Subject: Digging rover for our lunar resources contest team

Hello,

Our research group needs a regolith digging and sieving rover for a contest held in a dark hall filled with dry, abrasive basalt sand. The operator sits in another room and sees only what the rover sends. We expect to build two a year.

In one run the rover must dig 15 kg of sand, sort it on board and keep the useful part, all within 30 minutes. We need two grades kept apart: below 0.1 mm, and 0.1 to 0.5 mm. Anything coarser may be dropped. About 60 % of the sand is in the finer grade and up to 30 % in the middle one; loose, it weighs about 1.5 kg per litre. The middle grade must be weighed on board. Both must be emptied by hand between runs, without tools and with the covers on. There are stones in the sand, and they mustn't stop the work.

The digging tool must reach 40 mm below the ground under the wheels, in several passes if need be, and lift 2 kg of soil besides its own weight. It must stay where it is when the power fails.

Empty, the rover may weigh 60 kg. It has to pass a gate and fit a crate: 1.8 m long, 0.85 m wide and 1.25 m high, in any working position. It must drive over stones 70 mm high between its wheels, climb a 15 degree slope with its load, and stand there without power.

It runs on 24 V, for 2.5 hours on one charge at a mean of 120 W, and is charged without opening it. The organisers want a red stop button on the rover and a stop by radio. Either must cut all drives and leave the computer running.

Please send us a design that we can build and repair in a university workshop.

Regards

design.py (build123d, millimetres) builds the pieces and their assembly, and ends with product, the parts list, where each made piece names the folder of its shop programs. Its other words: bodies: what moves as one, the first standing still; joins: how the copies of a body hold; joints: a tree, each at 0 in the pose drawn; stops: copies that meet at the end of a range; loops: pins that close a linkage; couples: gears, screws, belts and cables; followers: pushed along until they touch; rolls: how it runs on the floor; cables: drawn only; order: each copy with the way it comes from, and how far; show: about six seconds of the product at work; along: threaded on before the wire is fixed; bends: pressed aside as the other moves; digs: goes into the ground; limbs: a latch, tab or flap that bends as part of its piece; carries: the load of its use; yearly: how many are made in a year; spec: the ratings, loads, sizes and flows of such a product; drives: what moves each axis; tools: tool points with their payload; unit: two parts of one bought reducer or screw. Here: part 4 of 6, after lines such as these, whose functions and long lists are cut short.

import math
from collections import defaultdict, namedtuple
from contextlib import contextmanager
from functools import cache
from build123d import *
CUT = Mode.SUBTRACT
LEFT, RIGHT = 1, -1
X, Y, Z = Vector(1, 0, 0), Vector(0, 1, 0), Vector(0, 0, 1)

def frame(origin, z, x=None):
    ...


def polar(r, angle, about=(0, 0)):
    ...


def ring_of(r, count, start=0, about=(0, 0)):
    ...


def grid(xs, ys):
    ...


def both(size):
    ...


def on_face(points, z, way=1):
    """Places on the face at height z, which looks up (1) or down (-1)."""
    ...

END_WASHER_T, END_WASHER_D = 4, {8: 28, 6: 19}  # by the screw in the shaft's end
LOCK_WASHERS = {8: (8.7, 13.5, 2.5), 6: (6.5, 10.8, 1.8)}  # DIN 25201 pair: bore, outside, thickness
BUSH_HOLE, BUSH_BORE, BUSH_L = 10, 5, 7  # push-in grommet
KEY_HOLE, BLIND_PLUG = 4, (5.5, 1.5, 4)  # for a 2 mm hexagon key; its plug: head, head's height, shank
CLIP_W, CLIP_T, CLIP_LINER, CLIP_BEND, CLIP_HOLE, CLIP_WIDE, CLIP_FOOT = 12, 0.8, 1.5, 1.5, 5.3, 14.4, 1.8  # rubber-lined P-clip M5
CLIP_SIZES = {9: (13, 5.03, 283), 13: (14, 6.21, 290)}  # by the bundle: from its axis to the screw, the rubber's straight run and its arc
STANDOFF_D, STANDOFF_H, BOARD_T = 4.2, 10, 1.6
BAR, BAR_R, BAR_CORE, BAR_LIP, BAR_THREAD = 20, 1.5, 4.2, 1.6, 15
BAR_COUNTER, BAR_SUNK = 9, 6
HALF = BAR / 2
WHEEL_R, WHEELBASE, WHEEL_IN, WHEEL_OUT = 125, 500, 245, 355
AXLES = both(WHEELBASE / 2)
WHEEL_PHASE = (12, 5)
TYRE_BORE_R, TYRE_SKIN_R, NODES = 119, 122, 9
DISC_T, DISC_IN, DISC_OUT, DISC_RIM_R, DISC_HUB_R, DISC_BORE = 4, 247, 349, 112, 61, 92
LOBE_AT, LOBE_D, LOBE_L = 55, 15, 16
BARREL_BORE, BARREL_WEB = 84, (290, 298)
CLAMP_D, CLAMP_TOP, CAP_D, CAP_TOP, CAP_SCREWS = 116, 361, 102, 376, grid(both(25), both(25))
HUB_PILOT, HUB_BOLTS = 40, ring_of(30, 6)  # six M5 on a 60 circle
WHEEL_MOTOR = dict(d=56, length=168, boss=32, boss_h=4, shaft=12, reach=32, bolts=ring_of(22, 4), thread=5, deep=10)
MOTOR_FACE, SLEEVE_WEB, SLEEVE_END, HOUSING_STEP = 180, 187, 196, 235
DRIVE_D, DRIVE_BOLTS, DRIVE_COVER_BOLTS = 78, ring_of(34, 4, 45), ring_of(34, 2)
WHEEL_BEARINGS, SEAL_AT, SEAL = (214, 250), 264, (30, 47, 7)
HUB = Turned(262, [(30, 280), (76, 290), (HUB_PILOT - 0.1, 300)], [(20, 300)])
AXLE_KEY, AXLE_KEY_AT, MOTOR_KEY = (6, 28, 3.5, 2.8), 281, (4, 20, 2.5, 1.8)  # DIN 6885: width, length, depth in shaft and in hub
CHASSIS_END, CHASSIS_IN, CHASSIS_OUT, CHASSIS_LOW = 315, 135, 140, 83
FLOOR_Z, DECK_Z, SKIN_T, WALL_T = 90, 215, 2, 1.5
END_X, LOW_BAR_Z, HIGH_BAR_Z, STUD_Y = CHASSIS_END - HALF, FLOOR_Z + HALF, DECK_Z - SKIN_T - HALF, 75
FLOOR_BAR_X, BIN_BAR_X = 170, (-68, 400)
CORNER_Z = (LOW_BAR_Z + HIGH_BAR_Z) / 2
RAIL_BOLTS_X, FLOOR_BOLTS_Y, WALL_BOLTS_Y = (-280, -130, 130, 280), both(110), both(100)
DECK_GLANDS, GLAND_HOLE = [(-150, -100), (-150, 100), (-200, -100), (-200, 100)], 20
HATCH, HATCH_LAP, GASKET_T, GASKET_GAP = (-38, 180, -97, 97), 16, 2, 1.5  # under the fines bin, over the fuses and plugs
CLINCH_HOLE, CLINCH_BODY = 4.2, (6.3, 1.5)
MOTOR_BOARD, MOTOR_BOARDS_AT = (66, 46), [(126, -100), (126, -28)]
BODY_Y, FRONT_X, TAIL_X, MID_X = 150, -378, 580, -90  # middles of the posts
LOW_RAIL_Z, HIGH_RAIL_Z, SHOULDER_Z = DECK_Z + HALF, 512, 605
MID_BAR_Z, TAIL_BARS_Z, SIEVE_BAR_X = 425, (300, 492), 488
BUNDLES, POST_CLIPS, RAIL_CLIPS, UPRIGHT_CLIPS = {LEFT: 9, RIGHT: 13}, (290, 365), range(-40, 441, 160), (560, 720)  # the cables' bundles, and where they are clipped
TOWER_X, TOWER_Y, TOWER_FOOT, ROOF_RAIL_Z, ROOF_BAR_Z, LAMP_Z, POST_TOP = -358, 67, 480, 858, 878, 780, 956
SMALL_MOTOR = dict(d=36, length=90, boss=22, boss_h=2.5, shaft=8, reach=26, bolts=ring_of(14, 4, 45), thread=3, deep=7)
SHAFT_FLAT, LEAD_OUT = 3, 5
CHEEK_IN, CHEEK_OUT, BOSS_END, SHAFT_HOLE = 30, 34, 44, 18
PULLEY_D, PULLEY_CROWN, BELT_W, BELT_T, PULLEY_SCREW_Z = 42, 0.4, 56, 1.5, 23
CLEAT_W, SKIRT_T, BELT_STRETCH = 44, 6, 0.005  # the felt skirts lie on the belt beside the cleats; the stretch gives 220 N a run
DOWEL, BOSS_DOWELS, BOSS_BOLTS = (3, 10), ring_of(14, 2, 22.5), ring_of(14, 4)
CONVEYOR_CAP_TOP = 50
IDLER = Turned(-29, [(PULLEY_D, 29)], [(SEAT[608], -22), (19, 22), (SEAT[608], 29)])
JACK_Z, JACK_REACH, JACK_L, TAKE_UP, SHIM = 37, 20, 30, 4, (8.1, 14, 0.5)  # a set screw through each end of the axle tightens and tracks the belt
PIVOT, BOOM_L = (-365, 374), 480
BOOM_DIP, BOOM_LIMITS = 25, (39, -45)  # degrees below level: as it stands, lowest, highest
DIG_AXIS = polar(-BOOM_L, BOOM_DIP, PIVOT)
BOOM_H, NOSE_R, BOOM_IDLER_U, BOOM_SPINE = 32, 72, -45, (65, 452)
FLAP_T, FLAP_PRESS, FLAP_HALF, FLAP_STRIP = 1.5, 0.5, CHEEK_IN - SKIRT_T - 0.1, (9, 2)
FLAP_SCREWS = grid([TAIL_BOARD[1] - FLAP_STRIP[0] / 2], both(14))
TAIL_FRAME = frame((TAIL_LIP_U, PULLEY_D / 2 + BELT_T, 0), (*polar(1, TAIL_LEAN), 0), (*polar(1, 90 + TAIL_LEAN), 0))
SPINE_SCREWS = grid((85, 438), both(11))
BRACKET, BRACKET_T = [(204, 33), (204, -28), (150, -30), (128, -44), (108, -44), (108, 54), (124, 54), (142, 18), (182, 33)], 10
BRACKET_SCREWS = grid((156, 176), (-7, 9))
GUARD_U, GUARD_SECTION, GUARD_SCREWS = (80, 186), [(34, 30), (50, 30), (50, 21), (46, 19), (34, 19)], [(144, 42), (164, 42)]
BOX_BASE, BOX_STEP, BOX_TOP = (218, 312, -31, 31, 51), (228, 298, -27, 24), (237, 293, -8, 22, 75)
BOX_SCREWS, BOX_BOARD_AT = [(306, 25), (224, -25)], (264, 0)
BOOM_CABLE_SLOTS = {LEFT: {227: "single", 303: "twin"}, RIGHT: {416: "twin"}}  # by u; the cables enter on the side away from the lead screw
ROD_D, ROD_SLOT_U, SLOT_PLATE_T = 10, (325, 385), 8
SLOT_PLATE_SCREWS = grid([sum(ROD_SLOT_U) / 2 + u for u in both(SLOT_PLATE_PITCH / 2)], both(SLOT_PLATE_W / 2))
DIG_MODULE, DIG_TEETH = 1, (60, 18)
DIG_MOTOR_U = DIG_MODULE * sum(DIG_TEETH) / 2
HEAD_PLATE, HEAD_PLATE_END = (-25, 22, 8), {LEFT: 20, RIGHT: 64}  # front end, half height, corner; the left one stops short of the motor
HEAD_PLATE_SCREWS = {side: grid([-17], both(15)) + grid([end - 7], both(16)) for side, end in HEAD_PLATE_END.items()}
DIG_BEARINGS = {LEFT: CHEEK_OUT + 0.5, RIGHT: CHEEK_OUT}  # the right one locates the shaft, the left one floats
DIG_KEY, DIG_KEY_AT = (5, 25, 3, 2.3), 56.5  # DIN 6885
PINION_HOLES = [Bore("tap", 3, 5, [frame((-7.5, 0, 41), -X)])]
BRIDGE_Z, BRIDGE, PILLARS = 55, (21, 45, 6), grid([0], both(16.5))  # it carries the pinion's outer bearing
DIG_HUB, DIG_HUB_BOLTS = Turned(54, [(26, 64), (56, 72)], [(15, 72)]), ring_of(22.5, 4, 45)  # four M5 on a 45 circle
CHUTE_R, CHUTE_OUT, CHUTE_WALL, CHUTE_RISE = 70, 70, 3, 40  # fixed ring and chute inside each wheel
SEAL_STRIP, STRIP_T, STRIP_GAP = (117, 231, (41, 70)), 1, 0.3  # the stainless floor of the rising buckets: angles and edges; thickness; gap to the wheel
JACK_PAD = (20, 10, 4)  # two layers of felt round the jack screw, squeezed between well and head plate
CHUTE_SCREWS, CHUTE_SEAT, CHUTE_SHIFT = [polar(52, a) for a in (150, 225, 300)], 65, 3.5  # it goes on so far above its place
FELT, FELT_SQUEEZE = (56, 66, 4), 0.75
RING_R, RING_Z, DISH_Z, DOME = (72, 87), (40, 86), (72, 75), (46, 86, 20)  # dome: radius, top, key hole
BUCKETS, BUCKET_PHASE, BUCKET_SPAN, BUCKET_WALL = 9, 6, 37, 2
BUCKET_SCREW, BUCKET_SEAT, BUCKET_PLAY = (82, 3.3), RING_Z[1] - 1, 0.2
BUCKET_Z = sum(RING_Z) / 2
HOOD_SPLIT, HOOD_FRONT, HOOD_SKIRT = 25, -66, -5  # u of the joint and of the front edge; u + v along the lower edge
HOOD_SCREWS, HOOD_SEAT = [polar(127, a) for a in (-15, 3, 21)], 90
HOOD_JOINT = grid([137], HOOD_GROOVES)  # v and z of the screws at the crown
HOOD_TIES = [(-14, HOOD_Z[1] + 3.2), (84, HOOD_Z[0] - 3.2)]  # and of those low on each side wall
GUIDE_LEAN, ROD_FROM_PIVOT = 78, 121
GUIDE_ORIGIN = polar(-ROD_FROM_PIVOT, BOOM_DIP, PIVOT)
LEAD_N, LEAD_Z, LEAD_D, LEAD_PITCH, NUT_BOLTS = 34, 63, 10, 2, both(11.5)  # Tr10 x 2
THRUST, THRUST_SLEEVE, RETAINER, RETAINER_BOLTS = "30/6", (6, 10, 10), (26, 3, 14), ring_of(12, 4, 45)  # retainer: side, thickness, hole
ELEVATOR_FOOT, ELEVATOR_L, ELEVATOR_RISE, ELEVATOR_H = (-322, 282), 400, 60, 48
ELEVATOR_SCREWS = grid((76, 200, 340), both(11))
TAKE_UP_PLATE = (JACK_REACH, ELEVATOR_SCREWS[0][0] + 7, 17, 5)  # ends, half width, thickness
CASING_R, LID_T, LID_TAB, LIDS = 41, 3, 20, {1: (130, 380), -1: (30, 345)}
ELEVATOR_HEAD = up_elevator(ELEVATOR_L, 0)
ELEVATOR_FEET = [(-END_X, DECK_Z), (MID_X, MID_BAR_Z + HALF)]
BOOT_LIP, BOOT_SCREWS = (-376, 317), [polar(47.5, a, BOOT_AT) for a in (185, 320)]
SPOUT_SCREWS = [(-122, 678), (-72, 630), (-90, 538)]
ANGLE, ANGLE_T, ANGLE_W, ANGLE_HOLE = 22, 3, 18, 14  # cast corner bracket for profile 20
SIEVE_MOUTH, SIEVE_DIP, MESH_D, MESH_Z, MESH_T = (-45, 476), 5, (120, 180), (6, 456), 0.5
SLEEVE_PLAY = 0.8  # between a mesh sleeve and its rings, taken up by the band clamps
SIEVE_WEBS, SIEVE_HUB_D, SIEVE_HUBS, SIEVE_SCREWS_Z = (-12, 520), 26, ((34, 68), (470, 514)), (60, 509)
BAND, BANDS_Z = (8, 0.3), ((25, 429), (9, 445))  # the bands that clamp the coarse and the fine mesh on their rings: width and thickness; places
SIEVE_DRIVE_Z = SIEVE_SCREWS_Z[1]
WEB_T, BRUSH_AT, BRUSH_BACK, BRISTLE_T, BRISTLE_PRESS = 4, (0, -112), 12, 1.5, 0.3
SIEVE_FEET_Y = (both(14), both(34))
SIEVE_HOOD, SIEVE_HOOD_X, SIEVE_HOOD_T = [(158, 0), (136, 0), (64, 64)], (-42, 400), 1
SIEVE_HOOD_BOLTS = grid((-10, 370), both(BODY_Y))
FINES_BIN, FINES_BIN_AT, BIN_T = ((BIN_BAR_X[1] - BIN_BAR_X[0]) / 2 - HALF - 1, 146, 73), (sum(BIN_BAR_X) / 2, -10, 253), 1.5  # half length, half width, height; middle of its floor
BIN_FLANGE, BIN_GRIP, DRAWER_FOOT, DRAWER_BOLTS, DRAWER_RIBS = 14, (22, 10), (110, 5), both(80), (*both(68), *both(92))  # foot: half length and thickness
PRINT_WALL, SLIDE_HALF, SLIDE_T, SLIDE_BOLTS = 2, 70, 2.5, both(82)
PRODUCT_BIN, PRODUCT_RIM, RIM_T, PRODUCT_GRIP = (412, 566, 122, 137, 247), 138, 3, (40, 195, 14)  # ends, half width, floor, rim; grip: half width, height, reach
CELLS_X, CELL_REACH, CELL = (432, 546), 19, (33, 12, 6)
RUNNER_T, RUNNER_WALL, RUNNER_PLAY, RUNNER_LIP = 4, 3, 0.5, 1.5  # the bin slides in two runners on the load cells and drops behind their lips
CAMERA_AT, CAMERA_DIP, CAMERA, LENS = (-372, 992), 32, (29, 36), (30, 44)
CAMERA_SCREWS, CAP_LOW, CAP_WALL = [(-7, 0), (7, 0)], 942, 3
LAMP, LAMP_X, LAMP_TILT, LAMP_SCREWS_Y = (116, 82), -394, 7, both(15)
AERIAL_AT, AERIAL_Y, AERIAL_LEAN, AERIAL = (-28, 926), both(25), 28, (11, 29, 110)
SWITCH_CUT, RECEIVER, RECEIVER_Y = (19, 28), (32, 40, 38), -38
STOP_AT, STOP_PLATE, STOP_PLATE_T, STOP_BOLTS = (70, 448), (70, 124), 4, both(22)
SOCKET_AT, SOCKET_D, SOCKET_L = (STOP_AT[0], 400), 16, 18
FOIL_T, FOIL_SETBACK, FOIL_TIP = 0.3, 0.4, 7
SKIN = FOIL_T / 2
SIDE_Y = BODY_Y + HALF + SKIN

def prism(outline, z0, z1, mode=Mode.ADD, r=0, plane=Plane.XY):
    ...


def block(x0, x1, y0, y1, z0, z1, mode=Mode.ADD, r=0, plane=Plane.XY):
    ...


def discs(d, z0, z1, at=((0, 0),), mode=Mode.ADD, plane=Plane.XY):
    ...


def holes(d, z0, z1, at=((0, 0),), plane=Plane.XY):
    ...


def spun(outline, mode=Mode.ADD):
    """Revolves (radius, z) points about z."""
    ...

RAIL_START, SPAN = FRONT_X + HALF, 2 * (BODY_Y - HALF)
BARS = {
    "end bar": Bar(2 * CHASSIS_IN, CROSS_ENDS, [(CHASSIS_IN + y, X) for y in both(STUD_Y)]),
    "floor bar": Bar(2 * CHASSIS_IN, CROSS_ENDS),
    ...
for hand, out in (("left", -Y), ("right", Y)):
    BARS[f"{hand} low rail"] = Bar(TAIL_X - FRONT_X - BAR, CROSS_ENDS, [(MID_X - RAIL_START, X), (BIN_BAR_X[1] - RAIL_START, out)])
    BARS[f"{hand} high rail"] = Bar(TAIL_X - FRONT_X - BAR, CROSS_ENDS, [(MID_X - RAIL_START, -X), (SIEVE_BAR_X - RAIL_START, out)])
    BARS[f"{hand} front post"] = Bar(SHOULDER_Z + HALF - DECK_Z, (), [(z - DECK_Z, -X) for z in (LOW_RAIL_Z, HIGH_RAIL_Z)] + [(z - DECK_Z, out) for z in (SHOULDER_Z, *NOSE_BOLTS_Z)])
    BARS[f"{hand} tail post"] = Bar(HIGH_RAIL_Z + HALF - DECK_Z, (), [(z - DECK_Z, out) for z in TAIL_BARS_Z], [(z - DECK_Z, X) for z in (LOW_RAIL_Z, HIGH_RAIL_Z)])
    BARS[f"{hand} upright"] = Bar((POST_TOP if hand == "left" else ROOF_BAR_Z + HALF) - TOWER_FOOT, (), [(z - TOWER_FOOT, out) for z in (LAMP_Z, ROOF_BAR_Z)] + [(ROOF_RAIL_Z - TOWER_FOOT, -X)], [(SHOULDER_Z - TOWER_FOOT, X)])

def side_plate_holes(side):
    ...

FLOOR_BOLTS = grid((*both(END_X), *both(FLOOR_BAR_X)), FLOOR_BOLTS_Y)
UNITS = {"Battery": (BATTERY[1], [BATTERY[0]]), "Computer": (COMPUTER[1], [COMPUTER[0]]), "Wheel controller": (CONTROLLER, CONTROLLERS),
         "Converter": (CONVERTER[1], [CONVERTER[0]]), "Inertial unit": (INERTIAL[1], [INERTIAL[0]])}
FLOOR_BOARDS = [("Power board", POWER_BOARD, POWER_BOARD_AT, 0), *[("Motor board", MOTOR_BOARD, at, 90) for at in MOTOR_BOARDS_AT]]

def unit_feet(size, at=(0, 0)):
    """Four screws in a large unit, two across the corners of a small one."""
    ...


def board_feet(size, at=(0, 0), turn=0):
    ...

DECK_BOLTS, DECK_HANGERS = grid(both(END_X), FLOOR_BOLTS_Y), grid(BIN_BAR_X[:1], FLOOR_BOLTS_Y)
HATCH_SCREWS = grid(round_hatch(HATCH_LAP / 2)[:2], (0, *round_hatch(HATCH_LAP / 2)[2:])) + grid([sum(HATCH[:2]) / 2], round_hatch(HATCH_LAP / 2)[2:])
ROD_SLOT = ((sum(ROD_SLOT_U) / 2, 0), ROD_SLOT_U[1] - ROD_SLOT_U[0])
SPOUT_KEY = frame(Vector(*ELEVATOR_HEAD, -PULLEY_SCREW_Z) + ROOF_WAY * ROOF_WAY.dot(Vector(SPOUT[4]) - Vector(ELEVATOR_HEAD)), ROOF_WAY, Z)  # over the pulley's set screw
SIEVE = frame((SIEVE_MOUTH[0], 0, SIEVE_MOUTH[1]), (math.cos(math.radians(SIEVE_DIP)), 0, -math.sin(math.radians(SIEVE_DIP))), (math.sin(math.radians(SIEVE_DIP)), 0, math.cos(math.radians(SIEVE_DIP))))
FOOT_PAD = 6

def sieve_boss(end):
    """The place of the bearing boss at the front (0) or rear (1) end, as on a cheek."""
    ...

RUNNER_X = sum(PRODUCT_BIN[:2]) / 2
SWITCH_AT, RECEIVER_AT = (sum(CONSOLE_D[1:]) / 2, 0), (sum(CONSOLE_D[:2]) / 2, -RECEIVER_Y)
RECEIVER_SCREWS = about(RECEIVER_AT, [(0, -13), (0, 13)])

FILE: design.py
@cache
def make_grommet():
    r, lip = GLAND_HOLE / 2, GLAND_HOLE / 2 + 1.5
    with BuildPart() as grommet:
        spun([(7.5, -2), (r, -2), (lip, 0), (r, 0), (r, SKIN_T), (lip + 1, SKIN_T), (lip + 1, SKIN_T + 2), (7.5, SKIN_T + 2)])
    return grommet.part


@cache
def make_cable_bush():
    bore, r = BUSH_BORE / 2, BUSH_HOLE / 2
    with BuildPart() as bush:
        spun([(bore, -BUSH_L), (r - 0.5, -BUSH_L), (r + 0.1, 1 - BUSH_L), (r + 0.1, 0), (r + 1.5, 0), (r + 1.5, 2), (bore, 2)])
    return bush.part


@cache
def make_blind_plug():
    (head, height, shank), r = BLIND_PLUG, KEY_HOLE / 2
    with BuildPart() as plug:
        spun([(0, -shank), (r - 0.3, -shank), (r + 0.15, 1 - shank), (r + 0.15, 0), (head / 2, 0), (head / 2, height), (0, height)])
    return plug.part


def clip_eye(d):
    """The middle of a clip's bundle, from its screw; the bundle runs along x."""
    return (CLIP_SIZES[d][0], CLIP_T + CLIP_LINER + d / 2)


@cache
def make_clip_band(d):
    (screw, eye), bend, upper = clip_eye(d), CLIP_BEND + CLIP_T / 2, CLIP_FOOT - CLIP_T / 2
    r, end = eye - CLIP_T / 2, screw + CLIP_W / 2
    fall = math.degrees(math.asin((eye - upper - bend) / (r + bend)))
    knee = polar(r + bend, fall)[0]
    with BuildPart() as clip:
        with BuildLine(Plane.XZ) as path:
            Line((end, CLIP_T / 2), (0, CLIP_T / 2))
            CenterArc((0, eye), r, -90, -270 - fall)
            CenterArc((knee, upper + bend), bend, 180 - fall, 90 + fall)
            Line((knee, upper), (end, upper))
        with BuildSketch(Plane(origin=(end, 0, CLIP_T / 2), x_dir=Y, z_dir=-X)):
            Rectangle(CLIP_W, CLIP_T)
        sweep(path=path.line)
        holes(CLIP_HOLE, 0, CLIP_FOOT + CLIP_BEND, [(screw, 0)])
        fillet(clip.edges().filter_by(Axis.Z).group_by(Axis.X)[-1], 0.4 * CLIP_W)
    return clip.part

@cache
def make_clip_liner(d):
    """A channel that grips the band's edges; the screw presses its lips flat on the frame."""
    _, run, arc = CLIP_SIZES[d]
    with BuildPart() as liner:
        with BuildSketch(Plane.YZ) as channel:
            with Locations((0, CLIP_LINER / 2)):
                Rectangle(CLIP_WIDE, 2 * CLIP_T + CLIP_LINER)
            with Locations((0, CLIP_T / 2)):
                Rectangle(CLIP_W + 0.1, CLIP_T + 0.1, mode=CUT)
            with Locations((0, -0.5)):
                Rectangle(CLIP_W - 4, 1.2, mode=CUT)
        extrude(amount=run)
        revolve(channel.sketch, axis=Axis((0, 0, clip_eye(d)[1]), Y), revolution_arc=arc)
        split(bisect_by=Plane.XY)
    return liner.part


@cache
def make_camera():
    (side, length), (lens, reach) = CAMERA, LENS
    with BuildPart() as camera:
        Box(length, side, side)
        chamfer(camera.edges().filter_by(Axis.X), 2)
        for d, x0, x1 in ((lens - 5, 0, 8), (lens, 8, 20), (lens - 2, 20, 30), (lens, 30, reach)):  # C-mount, iris ring, barrel, focus ring
            discs(d, length / 2 + x0, length / 2 + x1, plane=Plane.YZ)
        holes(lens - 6, length / 2 + reach - 3, length / 2 + reach, plane=Plane.YZ)
        discs(4, 0, lens / 2 + 5, [(length / 2 + 14, 0)], plane=Plane.XZ.offset(-lens / 2 - 5))  # locking screw
        discs(11, -length / 2 - 18, -length / 2, plane=Plane.YZ)  # plug
        for x in (4, 12):
            discs(12.5, -length / 2 - x - 4, -length / 2 - x, plane=Plane.YZ)  # its locking rings
        discs(8, -length / 2 - 34, -length / 2 - 18, plane=Plane.YZ)
        holes(3, -side / 2, 5 - side / 2, CAMERA_SCREWS)
    return camera.part


LAMP_FRAME = frame((LAMP_X, 0, LAMP_Z), (-math.cos(math.radians(LAMP_TILT)), 0, -math.sin(math.radians(LAMP_TILT))), Y)


@cache
def make_lamp():
    (w, h), plane = LAMP, Plane(LAMP_FRAME)
    with BuildPart() as lamp:
        block(*both(w / 2), *both(h / 2), -7, 0, r=3, plane=plane)
        with BuildSketch(plane.offset(-7)):
            Rectangle(w - 8, h - 8)
        with BuildSketch(plane.offset(-21)):
            Rectangle(w - 30, h - 34)
        loft()
        block(LAMP_X + 18, TOWER_X - HALF, -24, 24, LAMP_Z - HALF, LAMP_Z + HALF)
        block(*both(w / 2 - 12), *both(h / 2 - 12), -3, 0, CUT, plane=plane)
        block(*both(w / 2 - 6), *both(h / 2 - 6), -1, 0, CUT, 2, plane)  # step in the bezel
        with BuildSketch(plane.offset(-3)):
            Rectangle(w - 30, h - 30)
        with BuildSketch(plane.offset(-13)):
            Rectangle(w - 70, h - 58)
        loft(mode=CUT)  # reflector
        holes(5, TOWER_X - HALF - 9, TOWER_X - HALF, grid(LAMP_SCREWS_Y, [LAMP_Z]), Plane.YZ)
    return lamp.part


@cache
def make_lamp_glass():
    with BuildPart() as glass:
        block(*both(LAMP[0] / 2 - 12), *both(LAMP[1] / 2 - 12), -3, -1)
    return glass.part


@cache
def make_aerial():
    d, knuckle, length = AERIAL
    with BuildPart() as aerial:
        discs(6, -9, 0)
        discs(d, 0, knuckle)
        discs(d + 1, *both(d / 2 - 1), [(0, knuckle)], plane=Plane.XZ)
        with Locations(Location((0, 0, knuckle), (0, AERIAL_LEAN, 0))):
            Cone(d / 2 - 0.3, d / 2 - 1.2, length, align=(Align.CENTER, Align.CENTER, Align.MIN))
    return aerial.part


@cache
def make_switch():
    w, length = SWITCH_CUT
    with BuildPart() as switch:
        block(*both(w / 2), *both(length / 2), -20, 0)
        block(*both(w / 2 + 2), *both(length / 2 + 2), 0, 2, r=1)
        prism([(-11, 2), (11, 2), (11, 7), (0, 3.5), (-11, 3.5)], -7, 7, plane=Plane.YZ)
        for s in (-1, 1):
            prism([(s * length / 2, -2), (s * (length / 2 + 0.5), -2), (s * length / 2, -8)], -4, 4, plane=Plane.YZ)  # snap arms
    return switch.part


@cache
def make_receiver():
    with BuildPart() as receiver:
        block(*both(RECEIVER[0] / 2), *both(RECEIVER[1] / 2), 0, RECEIVER[2], r=2)
        chamfer(receiver.edges().group_by(Axis.Z)[-1], 1)
        holes(3, 0, 8, [(x - RECEIVER_AT[0], y - RECEIVER_AT[1]) for x, y in RECEIVER_SCREWS])
    return receiver.part


@cache
def make_charge_socket():
    r = SOCKET_D / 2
    with BuildPart() as socket:
        spun([(0, -SOCKET_L), (r - 2, -SOCKET_L), (r - 2, -11), (r, -10), (r, 0), (r + 3, 0), (r + 3, 3), (r + 1, 3), (r + 1, 17), (r, 18), (0, 18)])
    return socket.part


@cache
def make_stop_button():
    with BuildPart() as button:
        spun([(0, -40), (10, -40), (10, -14), (11, -13), (11, 0), (14.7, 0), (14.7, 11), (9, 11), (9, 21), (20, 21), (20, 30), (17, 36), (10, 39), (0, 39)])
    return button.part


@cache
def make_mesh(k):
    """The coarse (0) or the fine (1) sleeve. It slides on with play; its two band clamps, shown tight, then draw it in onto the rings."""
    r, (width, t) = MESH_D[k] / 2 + MESH_T, BAND
    with BuildPart() as mesh:
        discs(2 * r, *MESH_Z)
        holes(MESH_D[k], *MESH_Z)
        for z in BANDS_Z[k]:
            discs(2 * (r + t), z, z + width)
            block(r - 1, r + 2, -5, 5, z, z + width)  # its lock
            holes(MESH_D[k] - SLEEVE_PLAY, z, z + width)
    return mesh.part


@cache
def make_clinch_nut():
    with BuildPart() as nut:
        discs(CLINCH_BODY[0], 0, CLINCH_BODY[1])
        discs(CLINCH_HOLE, -0.9, 0)
        holes(3, -0.9, CLINCH_BODY[1])
    return nut.part


@cache
def make_buffer(d, height):
    with BuildPart() as buffer:
        spun([(0, 0), (d / 2, 0), (0.42 * d, -height), (0, -height)])
    return buffer.part


# ======== Fitting plan: where each copy lies, what it moves with, and when it goes in

places, bodies, joins, order, fasteners = defaultdict(list), {"chassis": []}, [], [], {}
open_steps, open_bodies = [order], ["chassis"]
STANDARD = {"Cap": "ISO4762 M", "Button": "ISO7380 M", "Sunk": "ISO10642 M", "Set": "ISO4026 M", "Tapping": "TAPPING "}
HANDS = {LEFT: "left", RIGHT: "right"}
HERE = Location()
SIDE = Location(Plane.XZ)
BOOM = SIDE * Location((*DIG_AXIS, 0), (0, 0, BOOM_DIP))
GUIDE = SIDE * Location((*GUIDE_ORIGIN, 0), (0, 0, GUIDE_LEAN - 90))
LEAD = GUIDE * frame((LEAD_N, 0, LEAD_Z), Y, X)
ELEVATOR = SIDE * Location((*ELEVATOR_FOOT, 0), (0, 0, ELEVATOR_RISE))


def along(at, way):
    """A direction of the frame, seen from the rover."""
    return (at * Pos(way)).position - at.position


def listed(vector):
    return [round(c, 5) + 0 for c in vector]


def outward(at, side, x=0, y=0):
    """The frame on a middle plane whose z looks out to that side."""
    return at * frame((x, y, 0), Z * side, X)


def copy_of(name, at):
    places[name].append(at)
    copy = f"{name}-{len(places[name])}"
    bodies.setdefault(open_bodies[-1], []).append(copy)
    return copy


def step(copies, *moves, **how):
    if len(moves) == 1:
        how.update({"from": listed(moves[0].normalized()), "travel": round(moves[0].length)})
    elif moves:
        how["path"] = [listed(move) for move in moves]
    open_steps[-1].append({"put": copies, **how})


def put(name, at, *moves, **joined):
    """One copy, the way it comes in, and its joins as kind=other copy."""
    copy = copy_of(name, at)
    step([copy], *moves)
    joins.extend([copy, other, kind] for kind, other in joined.items())
    return copy


@contextmanager
def group(name, *moves):
    """What is built aside and goes in as one."""
    open_steps.append([])
    yield
    order.append({"group": name, "steps": open_steps.pop()})
    step([f"@{name}"], *moves)


@contextmanager
def moving_with(body):
    open_bodies.append(body)
    yield
    open_bodies.pop()


def several(name, seats, travel, *then):
    """Like copies, each along its own z, and on from there where the room is short."""
    ways = defaultdict(list)
    for seat in seats:
        ways[tuple(listed(along(seat, Z)))].append(copy_of(name, seat))
    for way, copies in ways.items():
        step(copies, Vector(way) * travel, *then)
    return [copy for copies in ways.values() for copy in copies]


def seats_on(at, points, z, way=1):
    return [at * seat for seat in on_face(points, z, way)]


def raised(seats, by):
    return [seat * Pos(0, 0, by) for seat in seats]


def screws(kind, d, length, seats, *then):
    name = f"{kind} screw {'M' * (kind != 'Tapping')}{d}x{length}"
    fasteners[name] = {"bought": f"{STANDARD[kind]}{d}x{length}"}
    several(name, seats, length + 12, *then)


def end_screw(washer, d, length, seats):
    """Clamps a keyed hub on the end of its shaft."""
    several(washer, seats, 25)
    several(f"Lock washer M{d}", raised(seats, END_WASHER_T), 25)
    screws("Cap", d, length, raised(seats, END_WASHER_T + LOCK_WASHERS[d][2]))


def slot_nuts(seats, d=5):
    """Hammer nuts under seats on a profile's face, x along the slot: each drops in and turns a quarter."""
    for seat in seats:
        axis = along(seat, Z)
        step([copy_of(f"Hammer nut M{d}", seat * Pos(0, 0, -BAR_LIP))], axis * 12, turn={"at": listed(seat.position), "axis": listed(axis), "angle": 90})


def slot_screws(seats, grip, kind="Button", d=5):
    screws(kind, d, max(n for n in (6, 8, 10, 12, 16, 25) if n <= grip + 5), raised(seats, grip))


@contextmanager
def bolted(seats, grip, kind="Button", d=5):
    slot_nuts(seats, d)
    yield
    slot_screws(seats, grip, kind, d)


def spots(points, normal, groove, at=HERE):
    return [at * frame(point, normal, groove) for point in points]


def bearing(number, at, way, housing, inner_body):
    name = "Screw bearing" if number == THRUST else f"Bearing {number}"
    outer = copy_of(f"{name} outer ring", at)
    with moving_with(inner_body):
        inner = copy_of(f"{name} inner ring", at)
    step([outer, inner], way)
    joins.append([outer, housing, "press"])
    return inner


def motor(name, face, body, phase=0, turn=0):
    """The phase is the shaft's; the case is turned so that its lead points the right way."""
    case = copy_of(f"{name} motor", face * Rot(0, 0, turn))
    with moving_with(body):
        shaft = copy_of(f"{name} motor shaft", face * Rot(0, 0, phase))
    step([case, shaft], along(face, Z) * -120)
    return shaft


def bar(name, start, way, across, *moves):
    put(name.capitalize(), at := frame(start, way, across), *moves)
    return name, at


def joint_screws(placed, *which, length=25, then=()):
    name, at = placed
    crossings = [c for k, c in enumerate(BARS[name].counter) if k in which or not which]
    screws("Cap", 5, length, [at * frame(side * (HALF - BAR_SUNK) + Z * z, side, Z) for z, side in crossings], *then)


def cross_bar(name, x, z, across, *moves):
    return bar(name, (x, -BARS[name].length / 2, z), Y, across, *moves)


def mounted_board(name, size, at):
    """A board on the standoffs of a sheet whose far face is z = 0."""
    put(name, at * Pos(0, 0, STANDOFF_H), along(at, Z) * 30)
    screws("Button", 3, 6, seats_on(at, board_feet(size), STANDOFF_H + BOARD_T))


def standoffs(size, at, sheet):
    for seat in seats_on(at, board_feet(size), 0):
        put("Standoff", seat, along(at, Z) * -20, press=sheet)


# ---- Chassis and wheels

WHEELS = {f"{end} {HANDS[side]} wheel": (frame((x, 0, WHEEL_R), -Y * side, X * side), phase, side)
          for side in HANDS for end, x, phase in zip(("front", "rear"), AXLES, WHEEL_PHASE)}


def fit_wheel_drive(wheel):
    fixed, phase, _ = WHEELS[wheel]
    turning, out = fixed * Rot(0, 0, phase), along(fixed, Z)
    with group(f"{wheel} motor", out * 140):
        put("Motor sleeve", fixed)
        motor("Wheel", fixed * Pos(0, 0, MOTOR_FACE), wheel, phase)
        screws("Cap", 5, 16, seats_on(fixed, WHEEL_MOTOR["bolts"], SLEEVE_WEB))
    with group(f"{wheel} bearings", out * 40):
        housing = put("Bearing housing", fixed)
        rings = [bearing(6004, fixed * Pos(0, 0, WHEEL_BEARINGS[0]), out * -40, housing, wheel)]
        with moving_with(wheel):
            axle = put("Axle", turning, out * -120, press=rings[0])
            put("Axle spacer", turning, out * 90)
        bearing(6004, fixed * Pos(0, 0, WHEEL_BEARINGS[1]), out * 60, housing, wheel)
        with moving_with(wheel):
            put("Axle key", turning * Pos(10 - AXLE_KEY[2], 0, AXLE_KEY_AT), along(turning, X) * 4, out * 40, press=axle)
        put("Shaft seal", fixed * Pos(0, 0, SEAL_AT), out * 45, press=housing)
    screws("Cap", 5, 70, seats_on(fixed, DRIVE_BOLTS, CHASSIS_IN, -1))


def fit_wheel(wheel):
    fixed, phase, _ = WHEELS[wheel]
    turning, out, lobes = fixed * Rot(0, 0, phase), along(fixed, Z), ring_of(LOBE_AT, NODES)
    put("Drive cover", fixed, out * 170)
    screws("Cap", 4, 10, seats_on(fixed, DRIVE_COVER_BOLTS, HOUSING_STEP + 3))
    with moving_with(wheel):
        put("Wheel hub", turning, out * 50)
        end_screw("Axle washer", 8, 20, seats_on(turning, [(0, 0)], HUB.outside[-1][1]))
        with group(wheel, out * 80):
            put("Wheel barrel", turning)
            put("Spoke disc", turning * Pos(0, 0, DISC_IN), out * -20)
            screws("Tapping", 3.5, 13, seats_on(turning, lobes, DISC_IN, -1))
            put("Tyre", turning, out * 120)
            put("Spoke disc", turning * Pos(0, 0, DISC_OUT), out * 20)
            put("Clamp ring", turning, out * 20)
            screws("Tapping", 3.5, 19, seats_on(turning, lobes, CLAMP_TOP - 3))
        screws("Cap", 5, 16, seats_on(turning, HUB_BOLTS, BARREL_WEB[1]))
        put("Hub cap", turning, out * 20)
        screws("Tapping", 2.9, 19, seats_on(turning, CAP_SCREWS, CAP_TOP - 2.5))


def fit_chassis_side(side, *moves):
    with group(f"{HANDS[side]} chassis side", *moves):
        put(f"{HANDS[side]} side plate".capitalize(), frame((0, 0, 0), -Y * side, X * side))
        for wheel in WHEELS:
            if WHEELS[wheel][2] == side:
                fit_wheel_drive(wheel)


def fit_chassis():
    fit_chassis_side(LEFT)
    for end in (-1, 1):
        with group(f"{'front' if end < 0 else 'rear'} end", X * end * 40):
            rungs = [cross_bar("end bar", END_X * end, LOW_BAR_Z, -Z)]
            for y in both(STUD_Y):
                bar("end stud", (END_X * end, y, LOW_BAR_Z + HALF), Z, X, Z * 20)
            rungs.append(cross_bar("end bar", END_X * end, HIGH_BAR_Z, Z, Z * 20))
            for rung in rungs:
                joint_screws(rung)
            for side in HANDS:
                bar("corner post", (END_X * end, -side * (CHASSIS_IN - HALF), LOW_BAR_Z + HALF), Z, X, X * end * 30)
                slot_nuts(spots([(END_X * end, -side * CHASSIS_IN, CORNER_Z)], -Y * side, Z))
            inside = (END_X - HALF) * end
            with bolted(spots([(inside, y, z) for y, z in grid(WALL_BOLTS_Y, (LOW_BAR_Z, HIGH_BAR_Z))], -X * end, Y), WALL_T):
                put("End wall", frame((inside, 0, 0), -X * end, -Y * end), X * end * -20)
    for x in both(FLOOR_BAR_X):
        cross_bar("floor bar", x, LOW_BAR_Z, X, Y * 40)
    fit_chassis_side(RIGHT, Y * 160)
    bin_bar_ends = []
    for side in HANDS:
        *bar_ends, bin_bar_end, front, rear = [frame((0, 0, 0), -Y * side, X * side) * seat for seat in side_plate_holes(side)[0].places]
        bin_bar_ends.append(bin_bar_end)
        screws("Sunk", 5, 16, bar_ends)
        screws("Sunk", 5, 10, [front, rear])
    slot_nuts(ELEVATOR_BOLTS[0])
    with bolted(spots([(x, y, DECK_Z - SKIN_T) for x, y in DECK_BOLTS], Z, Y), SKIN_T):
        with group("deck", Z * 40):
            deck = put("Deck", Pos(0, 0, DECK_Z - SKIN_T))
            joins.extend([nut, deck, "press"] for nut in several("Clinch nut M3", seats_on(HERE, HATCH_SCREWS, DECK_Z - SKIN_T, -1), 10))
    hangers = spots([(x, y, DECK_Z) for x, y in DECK_HANGERS], -Z, Y)
    with group("bin bar", Z * 40):
        cross_bar("floor bar", BIN_BAR_X[0], LOW_RAIL_Z, X)
        slot_nuts(hangers)
    screws("Sunk", 5, 16, bin_bar_ends)
    slot_screws(hangers, SKIN_T)
    for at in DECK_GLANDS:
        put("Grommet", Pos(*at, DECK_Z - SKIN_T), Z * 20)
    under = Pos(0, 0, FLOOR_Z - SKIN_T)
    with bolted(spots([(x, y, FLOOR_Z) for x, y in FLOOR_BOLTS], -Z, Y), SKIN_T):
        with group("floor", Z * -110):
            floor = put("Floor", under)
            for name, size, at, turn in FLOOR_BOARDS:
                standoffs(size, board := under * Location((*at, 0), (0, 0, turn)), floor)
                mounted_board(name, size, board)
            for name, (size, middles) in UNITS.items():
                for at in middles:
                    put(name, Pos(*at, FLOOR_Z), Z * 100)
                    screws("Button", 4, 8, seats_on(under, unit_feet(size, at), 0, -1))


# ---- Body frame, bins and sieve

ELEVATOR_BOLTS = [spots([(x, y, z - under) for y in both(CHEEK_OUT + ANGLE_HOLE)], Z, Y) for (x, z), under in zip(ELEVATOR_FEET, (SKIN_T, 0))]
SIEVE_BOLTS = [spots([(MID_X, y, MID_BAR_Z - HALF) for y in SIEVE_FEET_Y[0]], -Z, Y), spots([(SIEVE_BAR_X, y, HIGH_RAIL_Z - HALF) for y in SIEVE_FEET_Y[1]], -Z, Y)]
CLIPS = {side: spots([(MID_X - HALF, -side * BODY_Y, z) for z in POST_CLIPS], -X, Z * side) for side in HANDS}
CLIPS[RIGHT] += spots([(x, BODY_Y, HIGH_RAIL_Z - HALF) for x in RAIL_CLIPS], -Z, X)
CLIPS[LEFT] += spots([(MID_X, -TOWER_Y - HALF, z) for z in UPRIGHT_CLIPS], -Y, Z)
frame_bars = {}


def fit_body_side(side):
    hand, y = HANDS[side], -side * BODY_Y
    bolts = spots([(x, -side * (BODY_Y - HALF), LOW_RAIL_Z) for x in RAIL_BOLTS_X], Y * side, X)
    with group(f"{hand} body side", -Y * side * 60):
        low = bar(f"{hand} low rail", (RAIL_START, y, LOW_RAIL_Z), X, -Z)
        mid = bar("mid post", (MID_X, y, LOW_RAIL_Z + HALF), Z, -Y * side, Z * 20)
        high = bar(f"{hand} high rail", (RAIL_START, y, HIGH_RAIL_Z), X, -Z, Z * 20)
        front = bar(f"{hand} front post", (FRONT_X, y, DECK_Z), Z, X, X * -20)
        tail = bar(f"{hand} tail post", (TAIL_X, y, DECK_Z), Z, X, X * 20)
        joint_screws(low, 0)
        joint_screws(high, 0)
        joint_screws(front, 0, 1)
        several("Washer M5", ends := spots([(TAIL_X + HALF, y, z) for z in (LOW_RAIL_Z, HIGH_RAIL_Z)], X, Y), 10)
        screws("Cap", 5, 30, raised(ends, 1))
        slot_nuts(bolts)
    slot_screws(bolts, CHASSIS_OUT - CHASSIS_IN)
    frame_bars[side] = dict(low=low, mid=mid, high=high, front=front, tail=tail)


def fit_bin_seats():
    cross_bar("cross bar", BIN_BAR_X[1], LOW_RAIL_Z, X, Z * 40)
    runners = []
    for side in HANDS:
        joint_screws(frame_bars[side]["low"], 1)
        for x in CELLS_X:
            with bolted(spots([at := (x, -side * BODY_Y, DECK_Z + BAR)], Z, X), 1.5 + CELL[2]):
                put("Load cell", frame(at, Z, Y * side), Z * 20)
        y, rim = -side * (BODY_Y - CELL_REACH), PRODUCT_BIN[4]
        runners.append(put("Bin runner", frame((RUNNER_X, y, rim), Z, -X * side), Z * 20))
        screws("Sunk", 4, 10, seats_on(HERE, grid(CELLS_X, [y]), rim))
    for x, way in zip(BIN_BAR_X, (-Y, Y)):
        with bolted(seats_on(at := frame((x, FINES_BIN_AT[1], DECK_Z + BAR), Z, way), grid(DRAWER_BOLTS, [0]), 0), DRAWER_FOOT[1]):
            runners.append(put("Drawer runner", at, Z * 20))
    return runners


def fit_mid_bar():
    cross_bar("mid bar", MID_X, MID_BAR_Z, -Z, Z * 110)
    for side in HANDS:
        joint_screws(frame_bars[side]["mid"])
    slot_nuts(SIEVE_BOLTS[0] + ELEVATOR_BOLTS[1])


def fit_hatch():
    """The last leads are plugged in through it."""
    with group("hatch", Z * 30, Y * -300):
        lid = put("Hatch lid", Pos(0, 0, DECK_Z + GASKET_GAP))
        put("Hatch gasket", Pos(0, 0, DECK_Z + GASKET_GAP - GASKET_T), Z * -10, glue=lid)
    screws("Button", 3, 8, seats_on(HERE, HATCH_SCREWS, DECK_Z + GASKET_GAP + SKIN_T), Z * 20, Y * -300)


def fit_bins(runners):
    """They go in as they are emptied, with the covers on: the fines bin behind its flap, the product bin under the tail."""
    over_lips = Z * (RUNNER_LIP + RUNNER_PLAY / 2)
    product_bin = put("Product bin", HERE, over_lips, X * 200)
    drawer = put("Fines bin", Pos(FINES_BIN_AT), over_lips, Y * 520)
    joins.extend([drawer if runner.startswith("Drawer") else product_bin, runner, "rests"] for runner in runners)
    put("Bin flap", frame((0, SIDE_Y + SKIN + FOIL_T, 0), -Y, X), Y * 40, glue="Right side foil-1")


def fit_cable_clips():
    for side, seats in CLIPS.items():
        with bolted(seats, CLIP_FOOT):
            for seat in seats:
                at = seat * frame(Y * clip_eye(BUNDLES[side])[0], Z, -Y)
                step([copy_of(f"Cable clip {BUNDLES[side]} {part}", at) for part in ("band", "liner")], along(seat, Z) * 20)


def fit_tail():
    with group("outlet chute", X * 200):
        cross_bar("cross bar", TAIL_X, TAIL_BARS_Z[0], X)
        with bolted(spots([(TAIL_X, y, TAIL_BARS_Z[0] + HALF) for y in SLIDE_BOLTS], Z, Y), 4):
            put("Outlet chute", HERE, Z * 0.5, X * -40)
    with group("stop button", X * 70):
        cross_bar("cross bar", TAIL_X, TAIL_BARS_Z[1], X)
        panel = frame((TAIL_X - HALF, *STOP_AT), X, Y)
        with bolted(spots([(TAIL_X - HALF, STOP_AT[0] + y, TAIL_BARS_Z[1]) for y in STOP_BOLTS], -X, Y), STOP_PLATE_T):
            put("Stop plate", panel, X * -20)
        put("Stop button", panel, X * 60)
        put("Stop button nut", panel * Pos(0, 0, -STOP_PLATE_T), X * -50)
        put("Charge socket", socket := frame((TAIL_X - HALF, *SOCKET_AT), X, Y), X * 40)
        put("Socket nut", socket * Pos(0, 0, -STOP_PLATE_T), X * -30)
    for side in HANDS:
        joint_screws(frame_bars[side]["tail"])


def fit_boss(name, at, shaft_body, motor_name=None, turn=0, conveyor=True):
    """The bearing boss on the outside of a cheek, shut by a motor or by a cap; z looks out."""
    out = along(at, Z)
    with group(f"{name} boss", out * 20):
        boss = put("Bearing boss", at)
        ring = bearing(6801, at * Pos(0, 0, CHEEK_OUT), out * -15, boss, shaft_body)
        for seat in seats_on(at, BOSS_DOWELS, CHEEK_IN + 0.5) * conveyor:
            put("Dowel", seat, out * -15, press=boss)
    if conveyor and not motor_name:
        cap = put("Conveyor cap", at, out * 20)
        screws("Sunk", 3, 20, seats_on(at, BOSS_BOLTS, CONVEYOR_CAP_TOP))
    else:
        cap = motor(motor_name, at * frame(Z * BOSS_END, -Z, X), shaft_body, turn=turn) if motor_name else put("Boss cap", at, out * 20)
        screws("Sunk", 3, 20, seats_on(at, SMALL_MOTOR["bolts"], CHEEK_IN, -1))
    return boss, ring, cap


def fit_sieve():
    down, radial = along(SIEVE, Z), SIEVE * frame((0, 0, 0), X, Z)
    with group("sieve", Vector(16, 0, -15.5), X * 60, Z * 245):
        with moving_with("sieve"):
            shaft = put("Sieve shaft", SIEVE)
            feed = put("Feed ring", SIEVE, down * -90)
            screws("Cap", 4, 16, [radial * Pos(SIEVE_SCREWS_Z[0], 0, 12)])
            coarse = put("Coarse mesh", SIEVE, down * 550, clamp=feed)
            outlet = put("Outlet ring", SIEVE, down * 120, clamp=coarse)
            joins.append([put("Fine mesh", SIEVE, down * 550, clamp=feed), outlet, "clamp"])
        for end, name in enumerate(("front", "rear")):
            with group(f"{name} sieve bracket", down * (2 * end - 1) * 50):
                put(f"{name} sieve bracket".capitalize(), HERE)
                _, ring, _ = fit_boss(f"{name} sieve", sieve_boss(end), "sieve", "Sieve" * end, conveyor=False)
            joins.append([ring, shaft, "press"])
        with moving_with("sieve"):
            screws("Cap", 4, 10, [radial * Pos(SIEVE_DRIVE_Z, 0, SHAFT_FLAT + 10)])
        step(brush := [copy_of("Bristles", SIEVE), copy_of("Brush", SIEVE)], Y * 50)
        joins.append([*brush, "glue"])
        screws("Button", 4, 12, seats_on(SIEVE, [BRUSH_AT], SIEVE_WEBS[0], -1) + seats_on(SIEVE, [BRUSH_AT], SIEVE_WEBS[1]))
    with group("sieve bar", Z * 40):
        cross_bar("cross bar", SIEVE_BAR_X, HIGH_RAIL_Z, X)
        slot_nuts(SIEVE_BOLTS[1])
    for side in HANDS:
        joint_screws(frame_bars[side]["high"], 1)
    screws("Button", 5, 10, raised(SIEVE_BOLTS[0], FOOT_PAD), X * -25, Y * -300)
    screws("Button", 5, 10, raised(SIEVE_BOLTS[1], FOOT_PAD), X * 150)
    with bolted(spots([(x, y, HIGH_RAIL_Z + HALF) for x, y in SIEVE_HOOD_BOLTS], Z, X), SIEVE_HOOD_T):
        put("Sieve hood", Pos(0, 0, HIGH_RAIL_Z + HALF), Z * 80)


# ---- Belts

def fit_drive_pulley(name, at, ring):
    with moving_with(f"{name} belt"):
        pulley = put("Drive pulley", at, Y * -90, press=ring)
        screws("Set", 4, 16, [at * frame((SHAFT_FLAT + 16, 0, PULLEY_SCREW_Z), X)])
    return pulley


def fit_idler(name, at):
    with group(f"{name} idler", Y * -70):
        with moving_with(f"{name} idler"):
            idler = put("Idler pulley", at)
        axle = put("Idler axle", at, Y * -70)
        for side in HANDS:
            outer, inner = (outward(at, side) * Pos(0, 0, IDLER.inside[1][1]),) * 2
            with moving_with(f"{name} idler"):
                outer = copy_of("Bearing 608 outer ring", outer)
            step([outer, inner := copy_of("Bearing 608 inner ring", inner)], Y * side * -20)
            joins.extend([[outer, idler, "press"], [inner, axle, "press"]])
            put("Shim", outward(at, side) * Pos(0, 0, IDLER.outside[0][1]), Y * side * -20)
    put("Plough", at, Y * -70)


def jack_screw(at, side):
    screws("Set", 4, JACK_L, spots([(JACK_REACH - JACK_L, 0, JACK_Z * side)], -X, Y, at))


def fit_skirt(name, at, side, cheek):
    put(name, at * Pos(0, 0, CHEEK_IN * side - SKIRT_T * (side == LEFT)), Y * side * 15, glue=cheek)


def cheek_seats(at, side, points, z=CHEEK_OUT, way=1):
    return seats_on(at, points, z * side, way * side)


def fit_elevator():
    heads = {side: outward(SIDE, side, *ELEVATOR_HEAD) for side in HANDS}
    with group("elevator", Vector(-30, 0, 30), Z * 500):
        fit_skirt("Elevator skirt", ELEVATOR, RIGHT, put("Right elevator cheek", SIDE))
        _, ring, _ = fit_boss("right elevator", heads[RIGHT], "elevator belt", "Elevator", 180)
        pulley = fit_drive_pulley("elevator", heads[RIGHT], ring)
        put("Elevator spine", ELEVATOR, Y * -70)
        fit_idler("elevator", ELEVATOR)
        put("Elevator belt", ELEVATOR, Y * -70)
        for way, name in zip(LIDS, ("Upper lid", "Lower lid")):
            put(name, ELEVATOR * frame(Y * way * CASING_R, Y * way, X), Y * -70)
        put("Hopper boot", SIDE, Y * -70)
        spout = put("Spout", SIDE, Y * -70)
        put("Blind plug", SIDE * SPOUT_KEY, along(SIDE * SPOUT_KEY, Z) * 15, press=spout)
        with group("left elevator cheek", Y * -20):
            fit_skirt("Elevator skirt", ELEVATOR, LEFT, put("Left elevator cheek", SIDE))
            _, ring, _ = fit_boss("left elevator", heads[LEFT], "elevator belt")
        joins.append([ring, pulley, "press"])
        for side in HANDS:
            screws("Button", 4, 8, cheek_seats(ELEVATOR, side, ELEVATOR_SCREWS[2:]))
            put("Take-up plate", outward(ELEVATOR, side) * Pos(0, 0, CHEEK_OUT), Y * side * -20)
            screws("Cap", 4, 16, cheek_seats(ELEVATOR, side, ELEVATOR_SCREWS[:2], CHEEK_OUT + TAKE_UP_PLATE[3]))
            screws("Tapping", 3.5, 13, cheek_seats(SIDE, side, BOOT_SCREWS + SPOUT_SCREWS))
            jack_screw(ELEVATOR, side)
            for x, z in ELEVATOR_FEET:
                put("Corner bracket", frame((x, -side * CHEEK_OUT, z), Z, -Y * side), Y * side * -30)
                screws("Button", 5, 12, cheek_seats(SIDE, side, [(x, z + ANGLE_HOLE)], CHEEK_OUT + ANGLE_T))
                put("Nut M5", cheek_seats(SIDE, side, [(x, z + ANGLE_HOLE)], CHEEK_IN, -1)[0], Y * side * 12, Z * -50)
    slot_screws(ELEVATOR_BOLTS[0], SKIN_T + ANGLE_T)
    slot_screws(ELEVATOR_BOLTS[1], ANGLE_T)


# ---- Boom

DIG = BOOM * Rot(0, 0, BUCKET_PHASE)
BOOM_BOARD = BOOM * Pos(*BOX_BOARD_AT, CHEEK_IN)
PINION_PHASE = 180 / DIG_TEETH[1]


def fit_boom_cheek(side):
    hand, out, plate = HANDS[side], -Y * side, BOOM * frame(Z * BOSS_END * side, -Z * side, X)
    cheek = put(f"{hand} boom cheek".capitalize(), BOOM)
    boss, ring, cap = fit_boss(f"{hand} boom", outward(BOOM, side, BOOM_L), "boom belt", "Belt" * (side == RIGHT), -90)
    with group(f"{hand} head plate", out * 20):
        housing = put(f"{hand} head plate".capitalize(), plate)
        dig_ring = bearing(6002, outward(BOOM, side) * Pos(0, 0, DIG_BEARINGS[side]), out * -20, housing, "bucket wheels")
    screws("Sunk", 4, 12, cheek_seats(BOOM, side, HEAD_PLATE_SCREWS[side], CHEEK_IN, -1))
    fit_skirt("Boom skirt", BOOM, side, cheek)
    if side == LEFT:
        standoffs(MOTOR_BOARD, BOOM_BOARD, cheek)
        put("Magnet", BOOM * Pos(BOOM_L, 0, CONVEYOR_CAP_TOP), out * 10, glue=cap)
    return boss, ring, dig_ring


def fit_pinion_bridge():
    at = outward(BOOM, RIGHT, DIG_MOTOR_U)
    several("Bridge pillar", seats_on(at, PILLARS, 0), 20)
    with group("pinion bridge", Y * 20):
        bridge = put("Pinion bridge", at * frame(Z * (BRIDGE_Z + BRIDGE[2]), -Z, X))
        bearing(688, at * Pos(0, 0, BRIDGE_Z), Y * -15, bridge, "pinion")
    screws("Cap", 3, 25, seats_on(at, PILLARS, BRIDGE_Z + BRIDGE[2]))

def fit_bucket_wheel(side, shaft):
    hand, out, turning = HANDS[side], -Y * side, outward(DIG, side)
    with moving_with("bucket wheels"):
        put("Dig key", turning * Pos(7.5 - DIG_KEY[2], 0, DIG_KEY_AT), along(DIG, X) * 4, out * 30, press=shaft)
        put("Dig spacer" if side == LEFT else "Dig gear", turning, out * 40)
    if side == RIGHT:
        fit_pinion_bridge()
    chute = put(f"{hand} chute".capitalize(), BOOM, along(BOOM, Y) * CHUTE_SHIFT, out * 50)
    screws("Cap", 4, 35, cheek_seats(BOOM, side, CHUTE_SCREWS, CHUTE_SEAT))
    put("Felt ring", outward(BOOM, side) * Pos(0, 0, CHUTE_OUT - FELT[2]), out * 15, glue=chute)
    put("Seal strip", BOOM * Pos(0, 0, side * sum(SEAL_STRIP[2]) / 2), out * 40, glue=chute)
    put("Blind plug", BOOM * frame((-CHUTE_R, 0, JACK_Z * side), -X, Y), along(BOOM, X) * -15, press=chute)
    with moving_with("bucket wheels"):
        with group(f"{hand} bucket wheel", out * 50):
            wheel = put(f"{hand} bucket wheel".capitalize(), DIG)
            joins.extend([insert, wheel, "press"] for insert in several("Insert M5", seats_on(turning, DIG_HUB_BOLTS, DISH_Z[0], -1), 45))
            put("Dig hub", turning, out * -40)
            screws("Cap", 5, 16, seats_on(turning, DIG_HUB_BOLTS, DIG_HUB.outside[0][1], -1))
            stations = [DIG * Rot(0, 0, k * 360 / BUCKETS) for k in range(BUCKETS)]
            pins = lambda z, way: [cheek_seats(station, side, [polar(*BUCKET_SCREW)], z, way)[0] for station in stations]
            joins.extend([insert, wheel, "press"] for insert in several("Insert M3", pins(RING_Z[0], -1), 15))
            for station in stations:
                put("Bucket", station * Pos(0, 0, BUCKET_Z * side), along(station, Vector(polar(40, BUCKET_SPAN / 2))))
            screws("Cap", 3, 45, pins(BUCKET_SEAT, 1))
        end_screw("Dig washer", 6, 16, seats_on(turning, [(0, 0)], DISH_Z[0]))


def fit_hoods(side):
    hand, out = HANDS[side], -Y * side
    put(f"{hand} rear hood".capitalize(), BOOM, along(BOOM, Vector(100, 25)), out * 80)
    put(f"{hand} hood bracket".capitalize(), BOOM, along(BOOM, X) * 28, out * 80)
    screws("Cap", 4, 16, cheek_seats(BOOM, side, BRACKET_SCREWS, CHEEK_OUT + BRACKET_T - 2.5))
    screws("Cap", 4, 60, cheek_seats(BOOM, side, HOOD_SCREWS, HOOD_SEAT))
    put(f"{hand} front hood".capitalize(), BOOM, along(BOOM, Vector(-80, 140)))
    screws("Tapping", 2.9, 9.5, spots([(HOOD_SPLIT + 3, v, z * side) for v, z in HOOD_JOINT + HOOD_TIES], X, Y, BOOM))
    put(f"{hand} spill guard".capitalize(), BOOM, along(BOOM, Y) * 40)
    screws("Tapping", 3.5, 13, cheek_seats(BOOM, side, GUARD_SCREWS))


def fit_boom():
    pinion = outward(BOOM, RIGHT, DIG_MOTOR_U)
    right_boss, ring, dig_ring = fit_boom_cheek(RIGHT)
    pulley = fit_drive_pulley("boom", outward(BOOM, RIGHT, BOOM_L), ring)
    with group("dig motor", Y * -120):
        motor("Dig", pinion * Pos(0, 0, CHEEK_OUT), "pinion", PINION_PHASE)
        with moving_with("pinion"):
            put("Dig pinion", keyed := pinion * Rot(0, 0, PINION_PHASE), Y * 30)
            screws("Set", 3, 3, [keyed * hole * Pos(0, 0, -0.5) for hole in PINION_HOLES[0].places])
    screws("Cap", 3, 12, seats_on(pinion, SMALL_MOTOR["bolts"], BOSS_END - 3.5))
    with moving_with("bucket wheels"):
        shaft = put("Dig shaft", DIG, Y * -150, press=dig_ring)
    put("Boom spine", BOOM, Y * -70)
    fit_idler("boom", idler := BOOM * Pos(BOOM_IDLER_U, 0, 0))
    put("Boom belt", idler, Y * -110)
    with group("tail board", Y * -70):
        put("Tail board", tail := BOOM * TAIL_FRAME)
        put("Tail flap", tail, along(tail, Z) * 10)
        put("Flap strip", tail * Pos(0, 0, FLAP_T), along(tail, Z) * 10)
        screws("Button", 3, 8, seats_on(tail, FLAP_SCREWS, FLAP_T + FLAP_STRIP[1]))
    with group("left boom cheek", Y * -60):
        left_boss, ring, _ = fit_boom_cheek(LEFT)
    joins.append([ring, pulley, "press"])
    put("Motor collar", BOOM * Pos(DIG_MOTOR_U, 0, CHEEK_OUT), Y * -30, glue="Left boom cheek-1")
    for side, hand in HANDS.items():
        screws("Sunk", 4, 8, cheek_seats(BOOM, side, SPINE_SCREWS))
        seat = outward(BOOM, side) * frame(X * HEAD_PLATE[0], -X, -Y)
        pad = put("Jack pad", seat, Y * side * -20, glue=f"{hand} head plate-1".capitalize())
        put("Jack pad", seat * Pos(0, 0, JACK_PAD[2]), Y * side * -20, glue=pad)
        jack_screw(idler, side)
        put("Slot plate", outward(BOOM, side, *ROD_SLOT[0]) * Pos(0, 0, CHEEK_OUT), Y * side * -20)
        screws("Cap", 4, 16, cheek_seats(BOOM, side, SLOT_PLATE_SCREWS, CHEEK_OUT + SLOT_PLATE_T))
        fit_bucket_wheel(side, shaft)
        fit_hoods(side)
        for u, kind in BOOM_CABLE_SLOTS[side].items():
            put(f"{kind} cable seal".capitalize(), BOOM * frame(X * u, Z * side, X * side), Y * side * -15, press=f"{hand} boom cheek-1".capitalize())
    mounted_board("Motor board", MOTOR_BOARD, BOOM_BOARD)
    put("Driver cover", BOOM, Y * -40)
    screws("Cap", 3, 20, seats_on(BOOM, BOX_SCREWS, BOX_BASE[4] - 1))
    return {LEFT: left_boss, RIGHT: right_boss}
